Our materials laboratories anneal, calcine and reduce small powder samples under gas or rough vacuum.
We need a split horizontal vacuum tube furnace with its own gas and control cabinet.

1. About 60 a year, in the middle price class.
2. It takes our alumina boats, 100 x 33 x 13 mm with a round underside of 17 mm radius, one at a time. The tube must lift out for cleaning.
3. At least 800 mm of the tube is heated. It soaks at 900 °C for hours, peaks briefly at 1,000 °C, and reaches 900 °C within two hours. Ramps and soaks are programmable.
4. Nitrogen, argon and forming gas arrive by three hoses of 8 mm bore, at up to 0.2 bar gauge. One at a time flows at 0.2 to 0.8 l/min, set and read at the front.
5. Our pump, on a KF25 hose, must bring the tube to 0.1 mbar.
6. Supply is 220 V single phase from a 32 A IEC 60309 outlet, 2P+E. It may draw 25 A. Heater voltage and current are shown.
7. Shut, it fits within 1,950 x 780 x 1,250 mm (length, depth, height) and weighs at most 170 kg. The tube lies 750 to 950 mm above the floor.
8. One person opens and shuts the furnace with one hand and at most 100 N. It stays open by itself.
9. Heating stops when the furnace or the electrical compartment is opened, or on overheating. Outer surfaces stay below 70 °C during a 900 °C soak.
10. Open, it must not tip under 250 N (IEC 61010-1). Our floors are concrete and may be drilled.
11. A failed heater is replaced on site.

---

## What the brief settles first

The boat is 33 mm wide with a 17 mm radius, so the tube needs a 34 mm bore. The heated length becomes 900 mm. The hard cases are:

- a hot metal tube under 1 bar of outside pressure
- a heavy insulated lid moved by one hand
- a 250 N push on that lid when it stands open

At 60 a year no metal piece repays a forming die. I design for laser-cut and folded sheet, sawn stock and turned parts.

## Layout and the options that lose

| Choice | Alternative | Why it loses |
|---|---|---|
| Controls underneath | Controls beside | A 600 mm mounting plate beside a 1,746 mm tube line makes 2.35 m; the limit is 1.95 m |
| Stainless 310 tube | Quartz or alumina tube | Brittle when opened hot, and its ends need clamped seals; steel takes welded flanges and ears |
| Eight coils in series | Two parallel halves | At the same wire length, each half would need 1.25 mm wire at 2.8 W/cm²; series gives 2.5 mm wire at 1.4 W/cm² |
| Lid on gas springs | Plain hinged lid | 81 N m on a 0.48 m lever is 170 N at the handle; the limit is 100 N |

## Heat: making it and keeping it in

Each coil has 112 turns of 2.5 mm FeCrAl wire. Eight hold 38.7 m: 1.45 × 38.7 / 4.91 = 11.4 ohms, so 19.3 A and 4.2 kW at 220 V. They lie in keyhole channels whose lips keep them behind the hot face.

The fibre is 110 mm thick. At 0.15 W/mK it loses 2π × 0.15 × 0.9 × 900 / ln(160/50) = 660 W; 60 mm would lose 970 W. With the ends I estimate 1.3 kW, to be tested.

Each heater half sits in a stainless casing hung inside a painted shell. Two fans blow through the gap, which is 37.5 mm over the crown. At an estimated 120 m³/h, 1.3 kW warms the air by 1,300 / (0.033 × 1.2 × 1,005) = 33 K. A slotted guard stands 29 mm off the lid.

## A tube that grows but must not pull on its pipes

The tube is 40 x 3 mm. Vacuum stresses it by 0.1 × 20 / 3 = 0.7 MPa. The hot length grows 900 × 19e-6 × 1,000 = 17 mm. Two welded ears fix it in the left bay, beside the gas line, so it grows to the right. There it slides in a steel rest that carries the closure and pump hose. The fibre collars have a 42 mm bore and stay clear of the tube.

At 900 °C the open bore could radiate up to 97 W toward the seals (107 kW/m² × 908 mm²). A vented fibre plug therefore stands at each end of the heated length. The right plug's rod ends in a loop trapped in the KF40 joint.

## Gas and vacuum

Three needle valves feed a welded manifold, then a rotameter, an 8 x 1 mm pipe and the tube. The closure joins KF40 to KF25 and carries gauge, exhaust valve and a relief valve set at 0.3 bar. A partition separates the gas compartment from the electrics.

## A 36 kg lid for one hand

The estimated 36 kg acts 0.23 m from the hinge: 81 N m. Shut, two gas springs at about 360 N on a 102 mm arm give 73 N m. With 12 N m of friction, lifting takes about 40 N. At 70° their arm is 39 mm, and the lid's weight has passed over the hinge, so it stays up. Pulling it down takes about 63 N, or an estimated 74 N hot.

Two slotted stays stop the lid 3 mm before the springs run out of stroke. Hinge loads enter the thin skins through tapped plates and ribs. Four 4 mm silicone buffers on the front rim are squeezed to 3 mm by the latches.

Free-standing and open, I estimate that the furnace tips at about 225 N. Moving the rear feet back 25 mm would gain only about 25 N (1,324 N × 0.025 / 1.33), with the pads 30 mm behind the cabinet. Each foot pad instead has two holes for M8 floor anchors.

## Switching off safely

Stop button, door switch, rear-cover switch, lid switch, 90 °C jacket thermostat and a separate temperature limiter lie in series with the contactor's coil. The rear cover opens the electrical compartment too, and its ten screws alone would leave the heating on, so it presses a second switch like the door's. The lid switch needs its tongue, so a finger can't close it. The fans run on when the chain opens.

## Materials and processes

| Family | Material | Process | What it asks of the shape |
|---|---|---|---|
| Cabinet, shells, door | DC01, mostly 1.5 mm | Laser, brake, weld, powder coat | Open folds, welded end walls |
| Channels, ribs, tapped plates | S235, 3 to 8 mm | Laser, some folds | Flat profiles, threads in 5 mm or more |
| Casings, strips, guard | 304, 1 to 1.5 mm | Laser, brake | Slots or wide holes for growth |
| Tube, cap, flange | 310 | Sawn, turned, welded | Spigot on the cap |
| Closure | 304 | Turned, milled | Three flats for the ports |
| Gas pipes, manifold | 316 | Sawn, bent, welded | One pipe size, one bend radius |
| Heater modules | Ceramic fibre | Vacuum-formed, routed | Straight channels, open at the ends |
| Coils, bridges | FeCrAl | Wound, bent | Tails welded outside the module |
| Mounting plate | DX51D, 2 mm | Laser | Flat, with pressed-in nuts |

Bought: controller, meters, switchgear, thyristor module, fans, valves, rotameter, gauge, KF fittings, gas springs, latches, feet, thermocouples, terminals, notice and signs.

## Order of assembly

1. Weld and coat cabinet, lower shell and lid.
2. Fit feet, fans, the equipped mounting plate, the switches of door and rear cover, and the piped gas panel.
3. Bolt the empty lower shell to the cabinet from below.
4. Slide coils into the modules, weld bridges and lead-outs, add end blocks, and set the heaters in their casings.
5. Fit the lower chamber, bolt its leads through the end hatches, and add strips and buffers.
6. Lay in the tube and bolt its ears.
7. Complete the lid on the bench, hinge it, connect springs and stays, and fit the guard.
8. Load and close the tube, hang the door, fit the rear cover, and stick on notice and signs.

## Check against the brief

| Need | Verdict |
|---|---|
| 60 a year, middle price | Processes suit the volume; not costed |
| Boat; tube lifts out | Met: 34 mm bore; undo the tee, earth strap, two ear bolts and the hoses at the closure |
| Heated length 800 mm | Met: 900 mm |
| 900 °C soak, 1,000 °C peak, two hours | To be tested; ramps and soaks are programmed at the controller |
| Three gases, 0.2 to 0.8 l/min | Met: rotameter reads 0.1 to 1 l/min, with a conversion factor for argon |
| 0.1 mbar | To be tested |
| 25 A; volts and amps shown | Met: about 20 A; two meters |
| Size | Met: 1,746 x 700 x 1,095 mm |
| 170 kg | Met by estimate: 135 kg |
| Tube height | Met: 865 mm |
| 100 N at the handle; stays open | Met by calculation: 74 N at worst, and springs and weight hold it open; to be tested. The force on the latch levers, which squeeze the buffers, is still to be worked out |
| Heating stops | Met for lid, door and rear cover by the series chain, trips to be tested |
| Surfaces below 70 °C | Shells to be tested. Missed at the bare tube ends: at 70 °C the steel would bring about 20 × 349e-6 × 830 / 0.1225 = 47 W to the end wall, and the 175 mm outside on the left shed only 10 × 0.022 × 50 = 11 W. Both ends need vented guards, which aren't in the model yet |
| 250 N without tipping | Met only when anchored, if the front feet's ball joints are rated for the pull of (250 − 225) × 1.33 / 0.53 = 63 N, to be confirmed by their maker; missed if left free |
| Heater replaced on site | Met: the casing comes out whole, its terminal end draws off and the heater lifts out |

Trade-offs I accept:

- Near 1,000 °C the tube scales and sags, so it is a wear part. Its life isn't known: creep must be worked out, and the laboratories asked how often they would replace it.
- One broken coil stops all heating.
- The supply up to the contactor and the control circuit stay live with the door open, so their terminals are finger-safe and the trigger board is hooded.
- The rotameter reads true only at atmospheric pressure.

The isolator also stops the fans, so it must stay on until the furnace has cooled, or the stored heat will reach the outer surfaces and can burn someone. A notice beside it says so, and lid and lower shell bear hot-surface signs, because a power cut stops the fans too. How hot the surfaces then get stays open: it must be calculated before release, and the buyer asked whether signs are enough.

design.py (build123d, millimetres) builds the pieces and their assembly, and ends with product, the parts list, where each made piece names the folder of its shop programs. Its other words: bodies: what moves as one, the first standing still; joins: how the copies of a body hold; joints: a tree, each at 0 in the pose drawn; after: joints that move first; holds_by: the pair that keeps a setting, or hand, or load; loose: taken away before the rest moves; stops: copies that meet at the end of a range; loops: pins that close a linkage; followers: pushed along until they touch; order: each copy with the way it comes from, and how far; show: about six seconds of the product at work; comes_out: pulls right out; along: threaded on before the wire is fixed; yearly: how many are made in a year; spec: the ratings, loads, sizes and flows of such a product; drives: what moves each axis; tools: tool points with their payload; harnesses: wires and cables with their ends, holds and runs, cut to length. Part 1 of 6:

FILE: design.py
"""Split horizontal vacuum tube furnace: 220 V, 4.3 kW, 1100 C, heated length 900, on its gas and control cabinet."""

from math import asin, atan2, cos, degrees, hypot, radians, sin, sqrt, tan, tau

from build123d import *
from build123d.topology import SkipClean


# Stock thicknesses and holes
SHEET = 1.5  # painted steel
THIN = 1.0  # stainless sheet
STOUT = 2.0  # floor, posts, brackets
HEAVY = 3.0  # channels, hinge forks
PAD = 5.0  # welded plates
SIDES = (-1, 1)
CLEAR = {3: 3.4, 4: 4.5, 5: 5.5, 6: 6.6, 8: 9, 14: 14.5, 16: 17.5}  # clearance holes
CLINCH = {3: (4.2, 6.3, 1.5), 4: (5.4, 7.9, 2), 6: (8.7, 11, 4)}  # shank, body, height
SETTING = 3  # travel in the slots by which hinges and latches are set
QUARTER_D, QUARTER_PITCH, QUARTER_DRILL, QUARTER_CLEAR = 13.157, 1.337, 11.8, 13.5  # G1/4
EDGE = 0.5  # chamfer of turned edges
CORNER = 4  # of flat covers

# Cabinet
CAB_L, CAB_W, CAB_H = 1150, 620, 525
CAB_Z = 110
CAB_TOP = CAB_Z + CAB_H
CAB_CHAMFER, CAB_BEND = 28, 3
CAB_IN_X, CAB_IN_Y = CAB_L / 2 - SHEET, CAB_W / 2 - SHEET
FRONT = -CAB_W / 2
FLOOR_Z, FLOOR_LIP = CAB_Z + STOUT, 25
CEILING_Z = CAB_TOP - SHEET
CAB_IN_H = CEILING_Z - FLOOR_Z
VENT_L, VENT_W, VENT_PITCH, VENTS = 40, 5, 20.7, 24
VENT_Z, VENT_ROW = 455, 60
OPENING_Z, OPENING_H, REVEAL = 372.5, 405, 2
GAS_X, GAS_OPENING = -367, 346
DOOR_X, DOOR_OPENING = 200, 670
PANEL_DEPTH = 18  # leaves the lock's cam 0.6 behind the jamb
PARTITION_X, PARTITION_NOTCH, PARTITION_FLANGE = -165, (5, 24), 20
JAMB_FOOT, JAMB_BACK, JAMB_LAP, JAMB_H = 22, 5, 20, 380
JAMB_HOLE, JAMB_PITCH = 13, 320
PIVOT_IN, PIVOT_DEPTH, PIVOT_HOLE, PIVOT_PLATE, DOOR_SWING = 15, 10, 6.3, (30, 18), 100
PIVOT = (DOOR_X + DOOR_OPENING / 2 - PIVOT_IN, FRONT + PIVOT_DEPTH)
DOOR_STAY_EYE, DOOR_STAY_PIN = (-180, 14), (-260, 20)  # from the pivot: on the shut door, and in the cabinet
DOOR_STAY_Z = OPENING_Z - OPENING_H / 2 + REVEAL + SHEET + PAD
DOOR_BAR, DOOR_BAR_LOBE = (-500, -15), 9  # its ends, from the pivot
STAY_BRACKET_REACH, STAY_BRACKET_EDGE, STAY_BRACKET_W, STAY_BRACKET_HEEL = 25, 10, 30, 50
FOOT_X, FOOT_Y, FOOT_D, FOOT_H, FOOT_STUD = 538, 265, 100, 52, 100
FOOT_BOSS_AT, FOOT_BOSS_D, FOOT_BOSS_H = 31, 20, 29
FOOT_NUT_FLATS, FOOT_NUT_H = 24, 13
FOOT_COLLAR, FOOT_HOLE = (18.8, 1.8), 19  # DIN 929 M16: the nut's centring collar and its hole
CHANNEL_L, BEARER_L, CHANNEL_H = 600, 550, 25
POST_X, POST_Y, POST_W, POST_DEPTH = (-90, 480), 122, 40, 20
COVER_L, COVER_H = 1120, 445
COVER_SCREWS = [(x, s * (COVER_H / 2 - 9)) for x in range(-520, 521, 260) for s in SIDES]
LEAD_HOLE_X, LEAD_HOLE, LEAD_PASS, LEAD_BUSH_L = 480, 25, 32, 14  # the bush sits in the shell and passes the cabinet's top freely
FAN_Y, FAN_SIDE, FAN_DEPTH, FAN_BORE, FAN_PITCH, FAN_HUB = 110, 120, 38, 115, 105, 64
GRILLE_T, AIR_COLLAR_D, AIR_COLLAR_H = 1.6, 136, 14
FAN_SLOT, FAN_SLOT_PITCH, FAN_SLOTS, FAN_SPOKE, GRILLE_PITCH = 8, 10, 3, 4, 6

# Mains inlet and isolator in the right wall
MAINS_AT, MAINS_HOLE, MAINS_PITCH = (60, 200), 50, 60
MAINS_FLANGE, MAINS_FLANGE_T, MAINS_DEPTH, MAINS_TERMINAL = 75, 6, 30, (5.5, 25)
MAINS_SHROUD, MAINS_CIRCLE = (57.3, 49.7, 46), 25  # IEC 60309-2, 32 A: outside, bore, length; the pins' circle
MAINS_PINS = {"L": (6, 30), "N": (6, 150), "PE": (8, 270)}  # diameter, angle
ISOLATOR_AT, ISOLATOR_HOLE, ISOLATOR_PITCH = (-70, 320), 12, 48
ISOLATOR_PLATE, ISOLATOR_PLATE_T, ISOLATOR_SEAT, ISOLATOR_KNOB, ISOLATOR_ON = 64, 6, 3.5, 38, 60
ISOLATOR_BODY, ISOLATOR_BASE, ISOLATOR_STAGE = 58, 22, 12.8
NOTICE, NOTICE_AT, SIGN_T = (80, 60), 80, 0.5  # beside the isolator, from its middle; the hot signs are as thick
HOT_SIGN, HOT_SIGN_X, HOT_SIGN_UP, HOT_SIGN_DOWN = 25, 200, 14, 30  # side; from the middle; from the split, on lid and lower shell

# Furnace shells, measured from the tube's axis
BODY_L, BODY_W, SHELL_H = 1145, 430, 220
BODY_IN_X, BODY_IN_Y = BODY_L / 2 - SHEET, BODY_W / 2 - SHEET
SPACER_X, SPACER_Y, SPACER_D, SPACER_H = 550, 190, 40, 10
PILOT_D, PILOT_L, PILOT_LEAD, PILOT_HOLE = 14, 4, 1.5, 15  # under each spacer
SHELL_Z = CAB_TOP + SPACER_H
SHELL_PAD = (36, 30, 8)
AXIS_Z = SHELL_Z + SHELL_H
SEAM = 1.5  # each rim from the split plane
RIM = 12
BUFFER_X, BUFFER_L, BUFFER_W, BUFFER_H = (-540, -330, 330, 540), 25, 7, 4  # on the front rim
HATCH_Y, HATCH_Z, HATCH_W, HATCH_H = 68, 44, 50, 60  # in the right end walls, one before each heater terminal
HATCH_COVER, HATCH_CORNER, HATCH_PITCH = (80, 72), 8, 66
RIB_Z, RIB = -145, 25
LID_H, LID_LEAN = 200, 12
LID_R = (BODY_W / 2 * cos(radians(LID_LEAN)) - (LID_H - SEAM) * sin(radians(LID_LEAN))) / (1 - sin(radians(LID_LEAN)))
LID_CENTRE = LID_H - LID_R
LID_VENT_ANGLE, LID_VENTS, LID_VENT_PITCH, LID_VENT_W = 115, 41, 25, 8
GUARD_L, GUARD_R = BODY_L - 10, LID_R + 30
GUARD_FOOT, GUARD_KNEE, GUARD_ROLL = 18.5, 24, 26  # degrees above the arch's centre
GUARD_SLOT, GUARD_PITCH, GUARD_SLOTS = (20, 6), 29, 39
GUARD_ROWS, GUARD_STEP = 29, 3.9
GUARD_FLAT = (-4.5, 6)  # its foot, below and above the screws
GUARD_SCREWS = [(280 * k, a) for k in range(-2, 3) for a in (GUARD_FOOT, 180 - GUARD_FOOT)]
HANDLE_SPAN, HANDLE_OUT, HANDLE_D, HANDLE_BEND, HANDLE_ANGLE = 140, 42, 15, 22, 13.5
HANDLE_TAP, HANDLE_DRILL, HANDLE_WASHER = 10, 13, 1.6  # glass-epoxy washers keep the skin's heat from the handle
HANDLE_PAD = (170, 16)
LATCH_X, LATCH_W, LATCH_OUT, LATCH_TOP, LATCH_TAIL = 365, 26, 18, 24, -47
LEVER_PIN, HASP_PIN, HOOK_PIN = (10, -11), (10, -22), (7, 15)  # out from the wall, up from the split
LATCH_KEY_Z = -29
LATCH_PLATE, LATCH_SCREW_Z, KEEPER_SCREW = 3, (-25, -39), (5, 7.5)
LEVER_SWING, HASP_LIFTED, HASP_SWING = 90, 72, 100

# Lid hinges, gas springs and stays
LID_SWING = 70
HINGE_X, HINGE_OUT, HINGE_W, HINGE_EYE, HINGE_PIN = (-420, 0, 420), 16, 80, 9, 8
HINGE_Y = BODY_W / 2 + HINGE_OUT
BUSH_D, BUSH_FLANGE, HINGE_WASHER = 10, 1, 1.6
PIN_D, PIN_L = HINGE_PIN - 0.05, HINGE_W + 8
PIN_GROOVE = (6, HINGE_W / 2 + 0.15, 0.8)  # DIN 6799 6: diameter, start from the middle, width
LEAF_W = HINGE_W - 2 * (HEAVY + BUSH_FLANGE + HINGE_WASHER + 0.4)
HINGE_SCREW_X, LEAF_SCREW_UP, LEAF_H = 16, 16, 24
FORK_SCREWS = [(s * HINGE_SCREW_X, z) for s in SIDES for z in (-22, -42)]
LEAF_SCREW_X = (-HINGE_SCREW_X, 0, HINGE_SCREW_X)
HINGE_PAD_L, HINGE_PAD_EDGE = HINGE_W, 11
HINGE_RIB_X = [x + s * 30 for x in HINGE_X for s in SIDES]  # on the pads, behind each cheek
HINGE_RIB_W, HINGE_RIB_END, HINGE_RIB_TOOTH, SHELL_RIB_Z, LID_RIB_Z = 22, 10, 20, (-208, -14), (10, 115)
STRUT_X, STRUT_FOOT, STRUT_HEAD = 543, (145, -163), (126, 28)
STRUT_L, STRUT_STROKE, STRUT_RISE, STRUT_BODY, STRUT_END = 285, 100, 11, 142, 20
STRUT_NUT, STRUT_NUT_H = 10, 5  # DIN 928 M6, which has no collar
STRUT_SHUT = hypot(STRUT_HEAD[0] - STRUT_FOOT[0], STRUT_HEAD[1] - STRUT_FOOT[1])
STRUT_WAY = (0, (STRUT_HEAD[0] - STRUT_FOOT[0]) / STRUT_SHUT, (STRUT_HEAD[1] - STRUT_FOOT[1]) / STRUT_SHUT)
STRUT_PLATE_X, STRUT_PLATE_EDGE, STRUT_PLATE_NOTCH = STRUT_X + STRUT_RISE, 10, 14
GUSSET_FOOT, GUSSET_BRIDGE = (90, 173), 22
STAY_Y, STAY_W, STAY_PIN, STAY_PLAY = 111, 16, 6, 0.5
STAY_FOOT, STAY_HEAD = (STAY_Y, -24), (STAY_Y, 16)

# Heating chamber
HEATED_L, CHAMBER_R, MODULE_R, END_BLOCK = 900, 50, 160, 70
CASING_X, CASING_R = HEATED_L / 2 + END_BLOCK, MODULE_R + THIN
END_TAB_W, END_TAB_L, END_TAB_STUD, END_TAB_ANGLES = 16, 20, 12, (200, 245, 295, 340)  # the terminal end's forked tabs
DECK, DECK_IN, DECK_OUT = 5, 140, BODY_W / 2 - RIM - 1  # the strips' seat under the split plane, and their edges
BRACKET_X, DECK_SCREW_Y = (-495, -170, 170, 495), 173
DECK_SCREWS = [(x, s * DECK_SCREW_Y) for s in SIDES for x in BRACKET_X]
COIL_D, COIL_WIRE, COIL_PITCH, COIL_TURNS = 16, 2.5, 8, 112  # eight in series: 11.4 ohms
COIL_L, COIL_WOUND = COIL_PITCH * COIL_TURNS, (COIL_D - COIL_WIRE) / 2
COIL_RISE = degrees(atan2(COIL_PITCH, tau * COIL_WOUND))
COIL_CHANNEL, COIL_MOUTH, COIL_STEP = COIL_D + 2, 10, 45
COIL_R = CHAMBER_R + 4 + COIL_CHANNEL / 2
COIL_ANGLES = [270 + COIL_STEP * (k - 1.5) for k in range(4)]
LEAD_D, LEAD_LAP, LEAD_L, LEAD_X = 5, 16, 80, HEATED_L / 2 + 4  # the laps begin 4 outside the module
COIL_KNEE, COIL_TAIL = 4, LEAD_X + LEAD_LAP - COIL_L / 2  # each end of the wire is bent out along the coil
COIL_ASIDE = COIL_KNEE * (1 - sin(radians(COIL_RISE)))
LEAD_R = COIL_R + COIL_WOUND - sqrt(((LEAD_D + COIL_WIRE) / 2) ** 2 - COIL_ASIDE ** 2)  # rods lie along the tails
LEAD_ANGLES = (COIL_ANGLES[0], COIL_ANGLES[3])
BRIDGE_SPAN, BRIDGE_BEND = 2 * LEAD_R * sin(radians(COIL_STEP / 2)), 8
BRIDGE_H = LEAD_LAP + BRIDGE_BEND
BRIDGE_ROOM, BRIDGE_GROOVE = 33, (55, 75)
FIBRE_STEP = DECK_IN - 0.5
TERMINAL_SPIGOT, TERMINAL_EAR, TERMINAL_STUD, TERMINAL_SIDE = (12, 15), 6, 20, 20
TERMINAL_CLAMP, TERMINAL_OUT, PINCH_AT, PINCH_L = 12, 28, 8, 12
PINCH_OUT = LEAD_D / 2 + PINCH_L
LEAD_BORE, SPIGOT_BORE = LEAD_D + 1, TERMINAL_SPIGOT[0] + 0.5
PROBE_X, PROBE_L, PROBE_TAIL, PROBE_BOSS, PROBE_HOLE, PROBE_CLEAR = 20, 210, 45, (22, 12), 8, 9

# Lid interlock and jacket thermostat, under the lower front strip
INTERLOCK_W, INTERLOCK_L, INTERLOCK_GLAND = 31, 96, (16, 12)
INTERLOCK_HEAD, INTERLOCK_SLOT = 33, 19  # from its screws to the head's end, and to the tongue
INTERLOCK_X, INTERLOCK_Y = -546, -165
TONGUE_W, TONGUE_T, TONGUE_L, TONGUE_PLAY, TONGUE_FOOT, TONGUE_SCREW = 16, 3, 30, 1.5, (32, 18), 10
TONGUE_Y, TONGUE_WINDOW = INTERLOCK_Y - INTERLOCK_SLOT, (22, 9)
THERMOSTAT_X, THERMOSTAT_Y, THERMOSTAT_PITCH, THERMOSTAT_EAR, THERMOSTAT_H, THERMOSTAT_TABS = -452, -191, 24, 0.7, 11, (12, 9)

# Interlock switches of door and rear cover
SWITCH_DEPTH, SWITCH_AXIS, SWITCH_PITCH = 30, 12.5, 20
SWITCH_HEAD, SWITCH_TAIL, SWITCH_REACH = 12, 55, 22.5  # from its screws to both ends, and to the pressed plunger's tip
DOOR_SWITCH_X, DOOR_SWITCH_Y, DOOR_SWITCH_Z = -95, SWITCH_REACH - CAB_IN_Y, 220
COVER_SWITCH_Y, COVER_SWITCH_Z = CAB_W / 2 - SWITCH_REACH, DOOR_SWITCH_Z + 2 * SWITCH_AXIS  # the rear cover's hangs under its bracket, level with the door's
ARM_REACH, ARM_W, ARM_LEG, ARM_TONGUE = DOOR_SWITCH_X - PARTITION_X - SHEET, 40, 30, (36, 16)  # the bracket of either switch
ARM_SLOT, ARM_SCREWS = 9, [(10, -18), (30, -18)]
BRACKET_HOLES = [(DOOR_SWITCH_Y + y, DOOR_SWITCH_Z + z) for y, z in ARM_SCREWS] + [(COVER_SWITCH_Y - y, COVER_SWITCH_Z - z) for y, z in ARM_SCREWS]  # in the partition

# Process tube and its ends
TUBE_D, TUBE_WALL, TUBE_LEFT = 40, 3, -747
TUBE_BORE = TUBE_D - 2 * TUBE_WALL
COLLAR_D, COLLAR_L = 60, (BODY_L - HEATED_L) / 2 + 3
COLLAR_BORE = TUBE_D + 2  # the hot tube is 0.8 larger
ANCHOR_X, ANCHOR_Y, EAR_W, EAR_L, EAR_PLAY = -554, 46, 20, 35, 1  # the tube's fixed point, from which it grows 20 to the right
ANCHOR_FLATS, ANCHOR_H, ANCHOR_STUD, ANCHOR_TAP = 10, 40, 10, 12
ANCHOR_RIB_W, ANCHOR_RIB_END, ANCHOR_RIB_Y = 26, 11, (55, 70)
CAP_L, CAP_BLEND, CONNECTOR_L, SOCKET = 12, 4, 30, 12
CAP_SPIGOT, CAP_SOCKET = 8, (12, 4)
FLANGE_X, FLANGE_L, CLOSURE_L, CLOSURE_D = 695, 20, 80, 44
KF = {40: (55, 41.2, 47, 70), 25: (40, 26.2, 32, 55)}  # ISO 2861: rim, recess; the clamp's bore and outside
KF_RING = {40: (40, 42), 25: (24, 28)}  # the centring ring's bore and web
KF_BOLT_OUT = 8
KF_WEB, KF_CORD = 3.9, 5
CLOSURE_X = FLANGE_X + KF_WEB
CLOSURE_BORE, CLOSURE_NECK, CLOSURE_SHOULDER = 20, 28, CLOSURE_L - 20
PORT_AT, PORT_FLAT, PORT_W, PORT_SEAL = 40, 19, 28, (20.6, 13.7, 2)
VALVE_LEG = 50
VACUUM_X = CLOSURE_X + CLOSURE_L + KF_WEB + VALVE_LEG
REST_W, REST_OUT, REST_TOP, REST_KNEE, REST_FOOT = 50, 25, -10, -60, -130
REST_SLOT, REST_STUDS = 11, [(-14, -80), (14, -80), (0, -116)]
PLUG_D, PLUG_L, PLUG_VENT, PLUG_VENT_UP = 32, 60, 12, 5
PLUG_X, PLUG_DROP = (-HEATED_L / 2 - PLUG_L, HEATED_L / 2), (TUBE_BORE - PLUG_D) / 2
PLUG_ROD_D, PLUG_ROD_DOWN, PLUG_ROD_BEND, PLUG_ROD_SPARE = 4, 8, 6, 6  # the spare thread on each side of a plug
PLUG_LOOP_D, PLUG_LOOP_ARC, PLUG_TAIL_PLAY = KF_RING[40][0] - 1, 190, 1
CROOK_L, CROOK_W, CROOK_TIP = 105, 14, 16

# Gas line
PIPE_D, PIPE_WALL, PIPE_BEND, PIPE_Z, PIPE_HOLE = 8, 1, 20, 572, 16
TEE_X, TEE_RUN, TEE_BRANCH = -861, 30, 29
UNION_X, UNION_HALF = -500, 22
INLET_PITCH, INLET_Z = 50, 276
INLET_X = [GAS_X + k * INLET_PITCH for k in (-1, 0, 1)]
FLOW_Z, FLOW_PORTS, FLOW_BLOCK = 452, 115, 25
TAIL_D, TAIL_L, TAIL_SOCKET = 14, 24, 7  # M14 x 1.5 for 8 mm pipe, ISO 8434-1
STUB_L, MANIFOLD_D, MANIFOLD_WALL, MANIFOLD_L = 45, 20, 3, 140
PIPE_BORE, MANIFOLD_BORE = PIPE_D - 2 * PIPE_WALL, MANIFOLD_D - 2 * MANIFOLD_WALL
PIPE_START = FRONT + TAIL_L - TAIL_SOCKET
MANIFOLD_Y = PIPE_START + STUB_L + MANIFOLD_D / 2 - MANIFOLD_WALL

# Controls on the door
CONTROL_Z, CONTROLLER_X, METER_X = 424, 94, (208, 313)
CONTROLLER, CONTROLLER_CUT, CONTROLLER_OUT = 96, 92, 11  # IEC 61554
METER, METER_OUT, METER_BODY, METER_STUDS = 82, 9, 65, 64
CONTROLLER_DEPTH, CONTROLLER_SCREWS, METER_DEPTH, METER_POLES, METER_BLOCK, BUTTON_DEPTH, BUTTON_POLES = 82, (70, 7.6), 42, 30, (44, 20, 12), 40, 7
WIRE_ENTRY = (4.5, 4.5, 16)  # every terminal on the door lies sunk in its housing, out of a finger's reach
BUTTON_X, BUTTON_PITCH, BUTTON_D = 411, 60, 16
BUTTON_Z = [CONTROL_Z + k * BUTTON_PITCH for k in (1, 0, -1)]  # lamp, start, stop
LOCK_X, LOCK_D, LOCK_FLAT, LOCK_L = -94, 19, 16, 20
CAM_GRIP, CAM_T = LOCK_L + 0.1, 2
DOOR_BLADE, LATCH_BLADE = 14, 10
KEY_HOLE, KEY_RING, KEY_PLAY = 23, 10, 1.6

# Mounting plate, measured from its middle
PLATE_X, PLATE_Z, PLATE_W, PLATE_H = sum(POST_X) / 2, 370, 600, 370
PLATE_SCREWS = [(x - PLATE_X, s * 165) for x in POST_X for s in SIDES]
RAIL_X, RAIL_Z, RAIL_L, RAIL_H, RAIL_SEAT = 110, (62, -110), 280, 7.5, 5.5
CLAMP_IN = 6.5  # a rail device's screws, from its wire entries
DUCTS = {"Wire duct": (0, -30, 480), "Top duct": (140, 155, 200)}  # x, z, length
DUCT_W, DUCT_H, DUCT_PITCH, DUCT_BEND = 40, 40, 20, 13
SINK_X, SINK_Z, SINK_W, SINK_L, SINK_H = -180, 95, 100, 140, 50
SINK_FOOT, SINK_FLANGE, SINK_BASE, SINK_FINS, SINK_PITCH = 4, 15, 8, 6, 14
THYRISTOR_PITCH, THYRISTOR_H, THYRISTOR_POLES = 80, 30, (23, 3, -17)  # line, then the two that the link joins
GATE_TABS, GATE_Y, GATE_H = (-7.5, -3, 3, 7.5), -30, 7
LINK_W, LINK_T = 12, 1.5
BOARD_X, BOARD_Z, BOARD_W, BOARD_H, BOARD_T, BOARD_CORNER = -170, -125, 110, 80, 1.6, 2
STANDOFF, STANDOFF_D = 10, 4.2
BOARD_TOP, PILLAR_H, SHIELD_T = STANDOFF - STOUT + BOARD_T, 20, 2
SHIELD_LAP, SHIELD_SLOT, BLOCK_IN = 5, (16, 5), 5.7  # the terminal blocks' screws stand BLOCK_IN from the board's edges
SHIELD_SKIRT, SHIELD_WINDOW, SHIELD_WINDOW_UP = BOARD_TOP + PILLAR_H - 1, (16, 8), 5  # its skirts end 1 off the plate; the windows are measured from the board
BLOCK_SCREWS = [(17, BOARD_H / 2 - BLOCK_IN, 0), (BLOCK_IN - BOARD_W / 2, -23.5, 90), *[(BOARD_W / 2 - BLOCK_IN, y, 90) for y in (0.5, -21.5)]]  # x, y, turn
SINK_HOLES = [(s * (SINK_W / 2 + 8), t * 55) for s in SIDES for t in SIDES]
BOARD_HOLES = [(s * (BOARD_W / 2 - 5), t * (BOARD_H / 2 - 5)) for s in SIDES for t in SIDES]
RAIL_SCREWS = [(RAIL_X + s * (RAIL_L / 2 - 10), z) for z in RAIL_Z for s in SIDES]
DUCT_SCREWS = [(x + k * (length / 2 - 30), z) for x, z, length in DUCTS.values() for k in (-1, 0, 1)]
SINK_SCREWS = [(SINK_X + x, SINK_Z + z) for x, z in SINK_HOLES]
MOUNTING_NUTS = RAIL_SCREWS + DUCT_SCREWS + SINK_SCREWS
BOARD_SCREWS = [(BOARD_X + x, BOARD_Z + z) for x, z in BOARD_HOLES]
SWITCHGEAR = {  # width, height, depth, front, shoulders, poles; in their order on the rail
    "Limiter": (36, 90, 62, 45, 44, 4),
    "Current transformer": (36, 70, 58, 45, 40, 2),
    "Meter fuse": (17.8, 81, 58, 45, 38, 2),
    "Fuse holder": (17.8, 81, 58, 45, 38, 1),
    "Contactor": (45, 85, 97, 51, 52, 5),
    "Control breaker": (17.8, 85, 68, 45, 44, 2),
    "Main breaker": (35.6, 85, 68, 45, 44, 2),
}
SWITCHGEAR_W = sum(size[0] for size in SWITCHGEAR.values())
RAIL_TERMINAL, END_STOP = (6.2, 47.7, 42, 20, 31.5, 1), (8, 44, 30, 24, 24, 0)
STRIP = "DOOR LID PE PE N2 N2 LC LC LC N2 STOP HOLD VM VN S1 S2 PE HOLD LID H1 H2 PE PE PE PE N0 L0".split()  # the nets of terminals 1 to 27
JUMPERS = {"Neutral jumper": (5, 6), "Live jumper": (7, 8, 9)}

# Wiring fittings
LUG, STUD_FLANGE = 1, 1  # a ring lug under its screw or nut; the foot of a weld stud
STUD_SEAT = 13  # the wide flange that a clip or an earth nut seats on
LOCK_WASHER = {4: 0.5, 5: 0.6}  # DIN 6797 A
LUG_WASHER = (11, 5.3, 1.2)  # DIN 6796, pressed flat
TIE_MOUNT, TIE_MOUNT_H = 28, 6
CLIP_W, CLIP_T, CLIP_LINER = 12, 0.8, 1.5
HEATER_CLIP, SWITCH_CLIP, HINGE_CLIP = 7, 4, 10
END_EARTH_Z, END_FORK_Z, END_CLIP_Z = -50, -105, -135  # on each half's end wall, from the tube's axis
STRAP_Y, STRAP_Z = (125, 165), -30  # the studs of each casing's earth strap, under the front strip's ear
GLAND_X, GLAND_UP, GLAND_D, GLAND_H, CONDUIT_D = 300, 18, 16, 22, 14  # where the lid's leads leave its rear skirt
COUPLER_X, COUPLER_Z, COUPLER_D, COUPLER_SHANK, COUPLER_H = 510, -195, 23, (20, 10), 22  # their M23 socket in the lower shell's rear wall
COUPLER_NUT, COUPLER_IN, COUPLER_ELBOW, COUPLER_ARM = 28, 12, 28, 55  # and its angled plug

UP = (Align.CENTER, Align.CENTER, Align.MIN)
DOWN = (Align.CENTER, Align.CENTER, Align.MAX)
LEFT, RIGHT, FORE, AFT, BELOW, ABOVE = [-1, 0, 0], [1, 0, 0], [0, -1, 0], [0, 1, 0], [0, 0, -1], [0, 0, 1]


# ---------------------------------------------------------------- Sketches and places


def polar(r, angle, centre=(0, 0)):
    return (centre[0] + r * cos(radians(angle)), centre[1] + r * sin(radians(angle)))


def swung(point, angle):
    """A point turned about the origin."""
    return polar(hypot(*point), degrees(atan2(point[1], point[0])) + angle)


def both_sides(half, *middle):
    """Half an outline, what lies on its middle line, and the half mirrored."""
    return [*half, *middle, *[(-p[0], *p[1:]) for p in reversed(half)]]


def band(points, t, r):
    """Section of bent sheet, t thick to the left of the points; r, or a corner's third figure, is the inside radius."""
    corners = [Vector(p[0], p[1]) for p in points]
    ways = [(b - a).normalized() for a, b in zip(corners, corners[1:])]
    lefts = [Vector(-way.Y, way.X) for way in ways]
    edges, ends = [], []
    for depth in (0, t):
        here = start = corners[0] + lefts[0] * depth
        for k in range(1, len(points) - 1):
            turn = atan2(ways[k - 1].cross(ways[k]).Z, ways[k - 1].dot(ways[k]))
            inner = points[k][2] if len(points[k]) > 2 else r
            reach = inner + t if turn > 0 else -inner
            middle = (lefts[k - 1] + lefts[k]).normalized()
            centre = corners[k] + middle * (reach / cos(turn / 2))
            arc = [centre - left * (reach - depth) for left in (lefts[k - 1], middle, lefts[k])]
            edges += [Edge.make_line(here, arc[0]), Edge.make_three_point_arc(*arc)]
            here = arc[2]
        end = corners[-1] + lefts[-1] * depth
        edges.append(Edge.make_line(here, end))
        ends.append((start, end))
    face = Face(Wire(edges + [Edge.make_line(a, b) for a, b in zip(*ends)]))
    return face if face.normal_at().Z > 0 else -face


def channel(width, height, t):
    """Section of a U that stands on its back."""
    return band(both_sides([(-width / 2, height), (-width / 2, 0)]), t, t)


def outline(*points):
    face = Face(Wire.make_polygon(points))
    return face if face.normal_at().Z > 0 else -face


def profile(*points):
    """Half section (r, z) of a round piece."""
    return Plane.XZ * outline(*points)


def hexagon(flats, z=0):
    return Pos(0, 0, z) * outline(*[polar(flats / 2 / cos(radians(30)), 60 * k) for k in range(6)])


def facing(point, way, across=None):
    """A place with its z along way, and its x along across."""
    return Location(Plane(point, x_dir=across, z_dir=way))


def on_arch(x, angle, r=LID_R):
    """A place on the lid's arch, so many degrees up from the front."""
    y, z = polar(r, angle)
    return facing((x, -y, LID_CENTRE + z), (0, -y, z), (1, 0, 0))


def on_skirt(x, side, up, out=0):
    """A place on the lid's straight skirt, measured up from its rim."""
    y, z = polar(out, LID_LEAN, polar(up, 90 + LID_LEAN, (BODY_W / 2, SEAM)))
    return facing((x, side * y, z), (0, side * cos(radians(LID_LEAN)), sin(radians(LID_LEAN))), (1, 0, 0))


def on_front(x, z, out=0):
    return facing((x, FRONT - out, z), (0, -1, 0), (1, 0, 0))


def behind_front(x, z, depth=SHEET):
    return facing((x, FRONT + depth, z), (0, 1, 0), (1, 0, 0))


def on_plate(x, z, out=0):
    return facing((PLATE_X + x, POST_Y - STOUT - out, PLATE_Z + z), (0, -1, 0), (1, 0, 0))


def on_rail(row, x):
    return on_plate(RAIL_X + x, RAIL_Z[row], RAIL_H - RAIL_SEAT)


def in_row(name):
    """The place of a device in the row of switchgear."""
    widths = [size[0] for size in SWITCHGEAR.values()]
    k = list(SWITCHGEAR).index(name)
    return on_rail(0, sum(widths[:k]) + widths[k] / 2 - SWITCHGEAR_W / 2)


def in_strip(n):
    """The place of a terminal in the strip."""
    return on_rail(1, RAIL_TERMINAL[0] * (n - 0.5 - len(STRIP) / 2))


# ---------------------------------------------------------------- Cabinet

CAB_OUTLINE = both_sides([(CAB_W / 2, 0), (CAB_W / 2, CAB_H - CAB_CHAMFER), (CAB_W / 2 - CAB_CHAMFER, CAB_H)])
FEET = [(s * FOOT_X, t * FOOT_Y) for s in SIDES for t in SIDES]
SPACERS = [(s * SPACER_X, t * SPACER_Y) for s in SIDES for t in SIDES]
FAN_SCREWS = [(u * FAN_PITCH / 2, s * FAN_Y + v * FAN_PITCH / 2) for s in SIDES for u in SIDES for v in SIDES]
PANEL_STUDS = [(GAS_X + s * (GAS_OPENING / 2 - JAMB_HOLE), OPENING_Z + t * JAMB_PITCH / 2) for s in SIDES for t in SIDES]
GAS_TAILS = [(x, INLET_Z) for x in INLET_X] + [(GAS_X, FLOW_Z + s * FLOW_PORTS / 2) for s in SIDES]
MAINS_SCREWS = [(s * MAINS_PITCH / 2, t * MAINS_PITCH / 2) for s in SIDES for t in SIDES]
ISOLATOR_SCREWS = [(s * ISOLATOR_PITCH / 2, t * ISOLATOR_PITCH / 2) for s in SIDES for t in SIDES]
METER_NUTS = [(x + s * METER_STUDS / 2, CONTROL_Z + s * METER_STUDS / 2) for x in METER_X for s in SIDES]


def fan_slots():
    """Rings of slots that guard a fan's outlet."""
    with BuildSketch() as slots:
        for k in range(FAN_SLOTS):
            Circle(FAN_BORE / 2 - k * FAN_SLOT_PITCH)
            Circle(FAN_BORE / 2 - k * FAN_SLOT_PITCH - FAN_SLOT, mode=Mode.SUBTRACT)
        with PolarLocations(0, 2, 45, 180):
            Rectangle(FAN_SIDE, FAN_SPOKE, mode=Mode.SUBTRACT)
    return slots.sketch


def make_cabinet_shell():
    """Front, top and back in one folded sheet."""
    with BuildPart() as shell:
        extrude(Plane.YZ * band(CAB_OUTLINE, SHEET, CAB_BEND), CAB_IN_X, both=True)
        with BuildSketch(Plane.XZ):  # the same two openings in the back
            for x, width in ((GAS_X, GAS_OPENING), (DOOR_X, DOOR_OPENING)):
                with Locations((x, OPENING_Z - CAB_Z)):
                    Rectangle(width, OPENING_H)
        extrude(amount=CAB_W, both=True, mode=Mode.SUBTRACT)
        with BuildSketch(Plane.XZ):
            with Locations([(x, OPENING_Z - CAB_Z + z) for x, z in COVER_SCREWS]):
                Circle(CLINCH[4][0] / 2)
        extrude(amount=-CAB_W, mode=Mode.SUBTRACT)
        with BuildSketch(Plane.XY.offset(CAB_H)):  # under the furnace
            with GridLocations(0, 2 * FAN_Y, 1, 2):
                add(fan_slots())
            with Locations(FAN_SCREWS):
                Circle(CLINCH[4][0] / 2)
            with Locations(SPACERS):
                Circle(PILOT_HOLE / 2)
            with GridLocations(2 * PROBE_X, 0, 2, 1):
                Circle(QUARTER_CLEAR / 2)
            with Locations((LEAD_HOLE_X, 0)):
                Circle(LEAD_PASS / 2)
        extrude(amount=-SHEET, mode=Mode.SUBTRACT)
    return shell.part


def side_wall():
    with BuildPart() as wall:
        with BuildSketch(Plane.YZ) as blank:
            add(outline(*CAB_OUTLINE))
            fillet(blank.vertices().filter_by_position(Axis.Y, 1, CAB_H), CAB_BEND + SHEET)
            with Locations((0, VENT_Z - CAB_Z)), GridLocations(VENT_PITCH, VENT_ROW, VENTS, 2):
                SlotOverall(VENT_L, VENT_W, rotation=90, mode=Mode.SUBTRACT)
        extrude(amount=SHEET)
    return wall.part


def make_left_wall():
    with BuildPart() as wall:
        add(side_wall())
        with Locations(Plane.YZ), Locations((0, PIPE_Z - CAB_Z)):
            Hole(PIPE_HOLE / 2)
    return wall.part


def make_right_wall():
    with BuildPart() as wall:
        add(side_wall())
        with BuildSketch(Plane.YZ), Locations((0, -CAB_Z)):
            with Locations(MAINS_AT):
                Circle(MAINS_HOLE / 2)
                with Locations(MAINS_SCREWS):
                    Circle(CLINCH[4][0] / 2)
            with Locations(ISOLATOR_AT):
                Circle(ISOLATOR_HOLE / 2)
                with Locations(ISOLATOR_SCREWS):
                    Circle(CLEAR[4] / 2)
        extrude(amount=SHEET, mode=Mode.SUBTRACT)
    return wall.part


def make_cabinet_floor():
    with BuildPart() as floor:
        extrude(Plane.YZ * channel(2 * CAB_IN_Y, FLOOR_LIP, STOUT), CAB_IN_X, both=True)
        with Locations(FEET):
            Hole(FOOT_HOLE / 2)
    return floor.part


def cross_member(x, length, pitch, hole):
    """A channel under a row of bolts at x, with one flange against the side wall."""
    with BuildPart() as member:
        extrude(Plane.XZ * channel(2 * (CAB_IN_X - x), CHANNEL_H, HEAVY), length / 2, both=True)
        with GridLocations(0, pitch, 1, 2):
            Hole(hole / 2)
    return member.part


def make_base_channel():
    return cross_member(FOOT_X, CHANNEL_L, 2 * FOOT_Y, CLEAR[16])


def make_top_bearer():
    return cross_member(SPACER_X, BEARER_L, 2 * SPACER_Y, PILOT_HOLE)


def make_partition():
    """Keeps the gas compartment from the electrics; its two flanges are welded to floor and top."""
    notch, lip = PARTITION_NOTCH
    fold, chamfered = 3 * SHEET, CAB_CHAMFER + 1
    foot, head = CAB_IN_Y - notch, CAB_IN_Y - chamfered
    half = [(foot, fold), (foot, lip), (CAB_IN_Y, lip), (CAB_IN_Y, CAB_IN_H - chamfered), (head, CAB_IN_H - fold)]
    with BuildPart() as partition:
        extrude(Plane.YZ * outline(*both_sides(half)), SHEET)
        extrude(Plane.XZ * band([(SHEET - PARTITION_FLANGE, 0), (SHEET, 0), (SHEET, fold)], SHEET, SHEET), foot, both=True)
        extrude(Plane.XZ * band([(SHEET, CAB_IN_H - fold), (SHEET, CAB_IN_H), (SHEET - PARTITION_FLANGE, CAB_IN_H)], SHEET, SHEET), head, both=True)
        with Locations(Plane.YZ), Locations((0, -FLOOR_Z)), Locations(BRACKET_HOLES):
            Hole(CLINCH[4][0] / 2)
    return partition.part


def make_post():
    """A channel whose ends are folded in as tabs for welding; built about its middle."""
    with BuildPart() as post:
        extrude(channel(POST_W, POST_DEPTH, STOUT), CAB_IN_H / 2 - 2 * STOUT, both=True)
        extrude(Plane.ZY * channel(CAB_IN_H, POST_DEPTH, STOUT), POST_W / 2 - 2 * STOUT, both=True)
        with Locations(Plane.XZ), Locations([(0, PLATE_Z + z - FLOOR_Z - CAB_IN_H / 2) for _, z in PLATE_SCREWS[:2]]):
            Hole(CLINCH[6][0] / 2)
    return post.part


def make_switch_bracket():
    """Reaches from the partition round the jamb; built between the door switch's screws. Turned over, it carries the rear cover's."""
    with BuildPart() as arm:
        extrude(Plane.XZ * band([(ARM_TONGUE[0] / 2, 0), (-ARM_REACH, 0), (-ARM_REACH, -ARM_LEG)], STOUT, STOUT), -ARM_W)
        Box(*ARM_TONGUE, STOUT, align=DOWN)
        fillet(arm.edges().filter_by(Axis.Z).group_by(Axis.Y)[0], STOUT)
        with GridLocations(SWITCH_PITCH, 0, 2, 1):
            Hole(CLINCH[4][0] / 2)
        with BuildSketch(Plane.YZ.offset(-ARM_REACH)), Locations(ARM_SCREWS):  # slots, to set the switch
            SlotOverall(ARM_SLOT, CLEAR[4])
        extrude(amount=STOUT, mode=Mode.SUBTRACT)
    return arm.part


def make_jamb():
    """A Z strip behind an opening's edge: seat of the gas panel, and stop and catch of the door."""
    step = PANEL_DEPTH - SHEET
    with BuildPart() as jamb:
        extrude(band([(-JAMB_FOOT, 0), (-JAMB_BACK, 0), (-JAMB_BACK, step), (JAMB_LAP, step)], SHEET, SHEET), JAMB_H / 2, both=True)
        with Locations(Plane.XZ), Locations([(JAMB_HOLE, s * JAMB_PITCH / 2) for s in SIDES]):
            Hole(CLEAR[4] / 2)
    return jamb.part


def make_pivot_plate():
    with BuildPart() as plate:
        with Locations((0, SHEET - PIVOT_DEPTH)):
            Box(*PIVOT_PLATE, PAD, align=(Align.CENTER, Align.MIN, Align.CENTER))
        Hole(5 / 2)  # M5
    return plate.part


def folded_tray(width, height, depth, t):
    """A sheet with four folded edges; its face lies on z = 0."""
    with BuildPart() as panel:
        extrude(Plane.XZ.reverse() * channel(width, depth, t), height / 2 - 2 * t, both=True)
        extrude(Plane.YZ.reverse() * channel(height, depth, t), width / 2 - 2 * t, both=True)
    return panel.part


def tray(opening):
    """The flush panel for an opening of that width."""
    return folded_tray(opening - 2 * REVEAL, OPENING_H - 2 * REVEAL, PANEL_DEPTH, SHEET)


def make_gas_panel():
    with BuildPart() as panel:
        add(tray(GAS_OPENING))
        with Locations([(x - GAS_X, z - OPENING_Z) for x, z in GAS_TAILS]):
            Hole(CLEAR[TAIL_D] / 2)
    return panel.part


def make_door():
    with BuildPart() as door:
        add(tray(DOOR_OPENING))
        with BuildSketch(), Locations((-DOOR_X, -OPENING_Z)):
            with Locations((LOCK_X, OPENING_Z)):
                Circle(LOCK_D / 2 + 0.1)
                Rectangle(2 * LOCK_D, LOCK_FLAT + 0.2, mode=Mode.INTERSECT)
            with Locations((CONTROLLER_X, CONTROL_Z)):
                Rectangle(CONTROLLER_CUT, CONTROLLER_CUT)
            with Locations([(x, CONTROL_Z) for x in METER_X]):
                Circle(METER_BODY / 2 + 0.5)
            with Locations(METER_NUTS):
                Circle(CLEAR[3] / 2)
            with Locations([(BUTTON_X, z) for z in BUTTON_Z]):
                Circle(BUTTON_D / 2 + 0.2)
        extrude(amount=-SHEET, mode=Mode.SUBTRACT)
        with Locations(Plane.XZ), Locations((PIVOT[0] - DOOR_X, -PIVOT_DEPTH)):
            Hole(PIVOT_HOLE / 2)
    return door.part


def make_door_bar():
    """Stiffens the door's lower flange and carries the stay's eye; built about the pivot."""
    (start, stop), (x, y) = DOOR_BAR, DOOR_STAY_EYE
    front, back = 2 * SHEET - PIVOT_DEPTH, PANEL_DEPTH - PIVOT_DEPTH
    with BuildPart() as bar:
        with BuildSketch() as blank:
            add(outline((start, front), (stop, front), (stop, back), (start, back)))
            with Locations((x, y)):
                Circle(DOOR_BAR_LOBE)
                Rectangle(2 * DOOR_BAR_LOBE, y - back, align=(Align.CENTER, Align.MAX))
            fillet(blank.vertices().sort_by_distance((x, back))[:2], CORNER)
        extrude(amount=-PAD)
        with Locations((x, y)):
            Hole(5 / 2)  # M5
    return bar.part


def make_stay_bracket():
    """A gusset between the floor and the front wall, whose folded top carries the door stay's pin; built about that pin."""
    wall, floor, fold = SHEET - PIVOT_DEPTH - DOOR_STAY_PIN[1], FLOOR_Z - DOOR_STAY_Z, -3 * PAD
    toe, lip = wall + 2 * STOUT + 1, floor + FLOOR_LIP
    front, back = -STAY_BRACKET_EDGE, STAY_BRACKET_W - STAY_BRACKET_EDGE
    with BuildPart() as gusset:
        extrude(Plane.XZ.offset(-back) * band([(STAY_BRACKET_EDGE, 0), (-STAY_BRACKET_REACH, 0), (-STAY_BRACKET_REACH, fold)], PAD, PAD), STAY_BRACKET_W)
        fillet(gusset.edges().filter_by(Axis.Z).group_by(Axis.X)[-1], CORNER)
        with BuildSketch(Plane.YZ.offset(-STAY_BRACKET_REACH)):
            add(outline((wall, fold), (wall, lip), (toe, lip), (toe, floor), (STAY_BRACKET_HEEL, floor), (back, fold)))
        extrude(amount=PAD)
        Hole(5 / 2)  # M5
    return gusset.part


def slotted_stay(near, span):
    """Built about its eye; its pin meets the slot's end at the span."""
    far = span + STAY_PIN / 2
    with BuildPart() as stay:
        with BuildSketch():
            SlotCenterPoint((far / 2, 0), (0, 0), STAY_W)
            with Locations(((near + far) / 2, 0)):
                SlotOverall(far - near, PIVOT_HOLE, mode=Mode.SUBTRACT)
        extrude(amount=HEAVY)
        Hole(PIVOT_HOLE / 2)
    return stay.part


DOOR_STAY_SHUT, DOOR_STAY_OPEN = [Vector(DOOR_STAY_PIN) - Vector(swung(DOOR_STAY_EYE, angle)) for angle in (0, DOOR_SWING)]


def make_door_stay():
    """Stops the door 12 degrees before its face would meet the opening's edge."""
    return slotted_stay(DOOR_STAY_SHUT.length - STAY_W, DOOR_STAY_OPEN.length)


def make_rear_cover():
    with BuildPart() as cover:
        with BuildSketch():
            RectangleRounded(COVER_L, COVER_H, CORNER)
            with Locations(COVER_SCREWS):
                Circle(CLEAR[4] / 2, mode=Mode.SUBTRACT)
            with Locations((DOOR_X, -2 * VENT_ROW)), GridLocations(VENT_PITCH, VENT_ROW, VENTS, 2):
                SlotOverall(VENT_L, VENT_W, rotation=90, mode=Mode.SUBTRACT)
        extrude(amount=SHEET)
    return cover.part


def ring(outside, bore, height):
    with BuildPart() as piece:
        Cylinder(outside / 2, height, align=UP)
        Hole(bore / 2)
    return piece.part


def chamfered_ring(outside, bore, height):
    with BuildPart() as piece:
        add(ring(outside, bore, height))
        chamfer(piece.edges().filter_by(GeomType.CIRCLE).group_by(SortBy.RADIUS)[-1], EDGE)
    return piece.part


SPACER_FOOT = [(PILOT_D / 2 - PILOT_LEAD, -PILOT_L), (PILOT_D / 2, PILOT_LEAD - PILOT_L), (PILOT_D / 2, 0), (SPACER_D / 2 - EDGE, 0), (SPACER_D / 2, EDGE)]


def make_spacer():
    """A foot of the lower shell; its pilot finds the hole in the cabinet's top."""
    with BuildPart() as spacer:
        revolve(profile((0, -PILOT_L), *SPACER_FOOT, (SPACER_D / 2, SPACER_H - EDGE), (SPACER_D / 2 - EDGE, SPACER_H), (0, SPACER_H)), Axis.Z)
        Hole(CLEAR[8] / 2)
    return spacer.part


def make_panel_sleeve():
    return ring(PIPE_D, PIPE_BORE, PANEL_DEPTH - SHEET)


def make_air_collar():
    """Silicone foam that leads a fan's air into the lower shell; at its free size, which the gap squeezes by 29%."""
    return ring(AIR_COLLAR_D, FAN_BORE, AIR_COLLAR_H)


# ---------------------------------------------------------------- Lower shell and lid

SHELL_SIDE = [(-BODY_W / 2, -SEAM), (-BODY_W / 2, RIB_Z + RIB), (-BODY_W / 2 - RIB, RIB_Z), (-BODY_W / 2, RIB_Z - RIB), (-BODY_W / 2, -SHELL_H)]
SHELL_SECTION = both_sides([(RIM - BODY_W / 2, -SEAM), *SHELL_SIDE])
LID_APEX = LID_CENTRE + LID_R / sin(radians(LID_LEAN))  # where the two skirts would meet
LID_SECTION = both_sides([(BODY_W / 2 - RIM, SEAM), (BODY_W / 2, SEAM)], (0, LID_APEX, LID_R - SHEET))
GUARD_SEAT = polar(LID_R + THIN, GUARD_FOOT)
GUARD_SIDE = [*[polar(up, 90 + GUARD_FOOT, GUARD_SEAT) for up in GUARD_FLAT], polar(GUARD_R / cos(radians(GUARD_ROLL - GUARD_KNEE)), GUARD_KNEE)]
GUARD_SECTION = both_sides(GUARD_SIDE, (0, GUARD_R / sin(radians(GUARD_ROLL)), GUARD_R - THIN))
LATCH_SCREWS = [(s * LATCH_X, z) for s in SIDES for z in LATCH_SCREW_Z]
KEEPER_SCREWS = [s * LATCH_X + t * KEEPER_SCREW[0] for s in SIDES for t in SIDES]


def make_lower_shell():
    with BuildPart() as shell:
        extrude(Plane.YZ * band(SHELL_SECTION, SHEET, CAB_BEND), BODY_IN_X, both=True)
        with BuildSketch(Plane.XY.offset(-SHELL_H)):
            with GridLocations(0, 2 * FAN_Y, 1, 2):
                Circle(FAN_BORE / 2)
            with Locations(SPACERS):
                Circle(CLEAR[8] / 2)
            with GridLocations(2 * PROBE_X, 0, 2, 1):
                Circle(PROBE_CLEAR / 2)
            with Locations((LEAD_HOLE_X, 0)):
                Circle(LEAD_HOLE / 2)
        extrude(amount=SHEET, mode=Mode.SUBTRACT)
        with BuildSketch(Plane.XZ.offset(BODY_IN_Y)), Locations(LATCH_SCREWS):  # behind the latches
            Circle(CLINCH[4][0] / 2)
        extrude(amount=SHEET, mode=Mode.SUBTRACT)
        with Locations(Plane.XZ.offset(-BODY_IN_Y)), Locations([(x + u, z) for x in HINGE_X for u, z in FORK_SCREWS]):
            Hole(CLEAR[5] / 2, 2 * SHEET)
        with Locations(Plane.XZ.offset(-BODY_IN_Y)), Locations((COUPLER_X, COUPLER_Z)):
            Hole(COUPLER_SHANK[0] / 2 + 0.2, 2 * SHEET)
    return shell.part


def make_shell_end():
    with BuildPart() as end:
        with BuildSketch(Plane.YZ) as blank:
            add(outline(*both_sides(SHELL_SIDE)))
            fillet(blank.vertices(), CAB_BEND + SHEET)
            Circle(COLLAR_D / 2 + 0.5, mode=Mode.SUBTRACT)
        extrude(amount=SHEET / 2, both=True)
    return end.part


def make_lid_skin():
    with BuildPart() as skin:
        extrude(Plane.YZ * band(LID_SECTION, SHEET, SHEET), BODY_IN_X, both=True)
        with Locations([on_arch(x, angle) for x, angle in GUARD_SCREWS]):
            Hole(CLINCH[3][0] / 2, 2 * SHEET)
        with Locations([on_arch(s * HANDLE_SPAN / 2, HANDLE_ANGLE) for s in SIDES]):
            Hole(CLEAR[6] / 2, 2 * SHEET)
        with Locations([on_skirt(x, -1, KEEPER_SCREW[1]) for x in KEEPER_SCREWS]):
            Hole(CLEAR[3] / 2, 2 * SHEET)
        with Locations([on_skirt(x + u, 1, LEAF_SCREW_UP) for x in HINGE_X for u in LEAF_SCREW_X]):
            Hole(CLEAR[5] / 2, 2 * SHEET)
        with Locations(on_skirt(GLAND_X, 1, GLAND_UP)):
            Hole(GLAND_D / 2 + 0.2, 2 * SHEET)
        with BuildSketch(Plane(on_arch(0, LID_VENT_ANGLE))):  # the jacket's air leaves under the guard
            with GridLocations(LID_VENT_PITCH, 0, LID_VENTS, 1):
                SlotOverall(VENT_L, LID_VENT_W, rotation=90)
        extrude(amount=-4 * SHEET, mode=Mode.SUBTRACT)
    return skin.part

def arch(inset=0):
    """The lid's cross-section, taken in from its outside."""
    half = BODY_W / 2 - inset / cos(radians(LID_LEAN))
    with BuildSketch() as section:
        add(outline((half, SEAM), (0, LID_APEX - inset / sin(radians(LID_LEAN))), (-half, SEAM)))
        fillet(section.vertices().sort_by(Axis.Y)[-1], LID_R - inset)
    return section.sketch


def make_lid_end():
    with BuildPart() as end:
        with BuildSketch(Plane.YZ) as blank:
            add(arch())
            fillet(blank.vertices().group_by(Axis.Y)[0], 2 * SHEET)
            Circle(COLLAR_D / 2 + 0.5, mode=Mode.SUBTRACT)
        extrude(amount=SHEET / 2, both=True)
    return end.part


def with_hatches(wall, z):
    """A right end wall: a socket reaches each heater terminal through a hatch."""
    with BuildPart() as end:
        add(wall)
        with BuildSketch(Plane.YZ), Locations([(s * HATCH_Y, z) for s in SIDES]):
            RectangleRounded(HATCH_W, HATCH_H, HATCH_CORNER)
            with GridLocations(HATCH_PITCH, 0, 2, 1):
                Circle(CLINCH[4][0] / 2)
        extrude(amount=SHEET, both=True, mode=Mode.SUBTRACT)
    return end.part


def make_shell_hatch_wall():
    return with_hatches(make_shell_end(), -HATCH_Z)


def make_lid_hatch_wall():
    return with_hatches(make_lid_end(), HATCH_Z)


def make_hatch_cover():
    with BuildPart() as cover:
        with BuildSketch():
            RectangleRounded(*HATCH_COVER, HATCH_CORNER)
        extrude(amount=SHEET)
        with GridLocations(HATCH_PITCH, 0, 2, 1):
            Hole(CLEAR[4] / 2)
    return cover.part


def guard_row(slots):
    """One row of the guard's slotted field, lying at the crown."""
    with BuildPart() as row:
        with BuildSketch(Plane.XZ.rotated((-GUARD_STEP / 2, 0, 0))), Locations((0, GUARD_R - THIN / 2)):
            Rectangle(GUARD_L, THIN)
        revolve(axis=Axis.X, revolution_arc=GUARD_STEP)
        with BuildSketch(Plane.XY.offset(GUARD_R)), GridLocations(GUARD_PITCH, 0, slots, 1):
            SlotOverall(*GUARD_SLOT)
        extrude(amount=3 * THIN, both=True, mode=Mode.SUBTRACT)
    return row.solid()


def make_guard():
    """Built about the centre of the arch: two folded margins, and the staggered rows between them."""
    with BuildPart() as margins:
        extrude(Plane.YZ * band(GUARD_SECTION, THIN, THIN), GUARD_L / 2, both=True)
        with Locations((0, 0, -LID_CENTRE)), Locations([on_arch(x, angle, LID_R + THIN) for x, angle in GUARD_SCREWS]):
            Hole(CLEAR[3] / 2, 2 * THIN)
        field = outline(*both_sides([polar(3 * GUARD_R, 90 - GUARD_ROWS * GUARD_STEP / 2)], (0, 0)))
        extrude(Plane.YZ * field, BODY_L, both=True, mode=Mode.SUBTRACT)
    kinds = (guard_row(GUARD_SLOTS), guard_row(GUARD_SLOTS - 1))
    rows = [Rot(GUARD_STEP * (k - GUARD_ROWS // 2), 0, 0) * kinds[k % 2] for k in range(GUARD_ROWS)]
    with SkipClean():
        return margins.part.fuse(*rows, glue=True)


def bent(points, bend, d, wall=None):
    """Rod, or tube with that wall, along the points."""
    with BuildPart() as piece:
        with BuildLine() as path:
            FilletPolyline(*points, radius=bend)
        with BuildSketch(Plane(points[0], z_dir=Vector(points[1]) - Vector(points[0]))):
            Circle(d / 2)
            if wall:
                Circle(d / 2 - wall, mode=Mode.SUBTRACT)
        sweep(path=path.wire())
    return piece.part


HANDLE_PATH = both_sides([(-HANDLE_SPAN / 2, 0, HANDLE_WASHER), (-HANDLE_SPAN / 2, 0, HANDLE_OUT)])


def make_handle():
    with BuildPart() as handle:
        add(bent(HANDLE_PATH, HANDLE_BEND, HANDLE_D))
        with Locations(HANDLE_PATH[0], HANDLE_PATH[-1]):
            Cylinder(6 / 2, HANDLE_TAP, align=UP, mode=Mode.SUBTRACT)  # M6
            Cylinder(5 / 2, HANDLE_DRILL, align=UP, mode=Mode.SUBTRACT)
    return handle.part


def make_handle_pad():
    """Spreads the handle's moment along the skin"""
    with BuildPart() as pad:
        Box(*HANDLE_PAD, PAD, align=DOWN)
        with GridLocations(HANDLE_SPAN, 0, 2, 1):
            Hole(CLEAR[6] / 2)
    return pad.part


BRACKET_W, BRACKET_TOE, SHELL_BRACKET_LEG, LID_BRACKET_LEG = 40, 9, 22, 18
SHELL_BRACKET = [(BODY_IN_Y - DECK_SCREW_Y, -SHELL_BRACKET_LEG), (BODY_IN_Y - DECK_SCREW_Y, 0), (-BRACKET_TOE, 0)]
LID_BRACKET_HEEL = (BODY_W / 2 - SHEET / cos(radians(LID_LEAN)) - (DECK + THIN - SEAM) * tan(radians(LID_LEAN)) - DECK_SCREW_Y, 0)
LID_BRACKET = [polar(LID_BRACKET_LEG, -90 - LID_LEAN, LID_BRACKET_HEEL), LID_BRACKET_HEEL, SHELL_BRACKET[-1]]


def bracket(section):
    """Hangs an inner casing in its shell; built about its screw."""
    with BuildPart() as angle:
        extrude(Plane.YZ * band(section, STOUT, STOUT), BRACKET_W / 2, both=True)
        Hole(CLINCH[4][0] / 2)
    return angle.part


def make_shell_bracket():
    return bracket(SHELL_BRACKET)


def make_lid_bracket():
    return bracket(LID_BRACKET)


def make_probe_boss():
    return chamfered_ring(PROBE_BOSS[0], QUARTER_D, PROBE_BOSS[1])  # G1/4


def make_shell_pad():
    with BuildPart() as pad:
        Box(*SHELL_PAD, align=UP)
        Hole(8 / 2)  # M8
    return pad.part
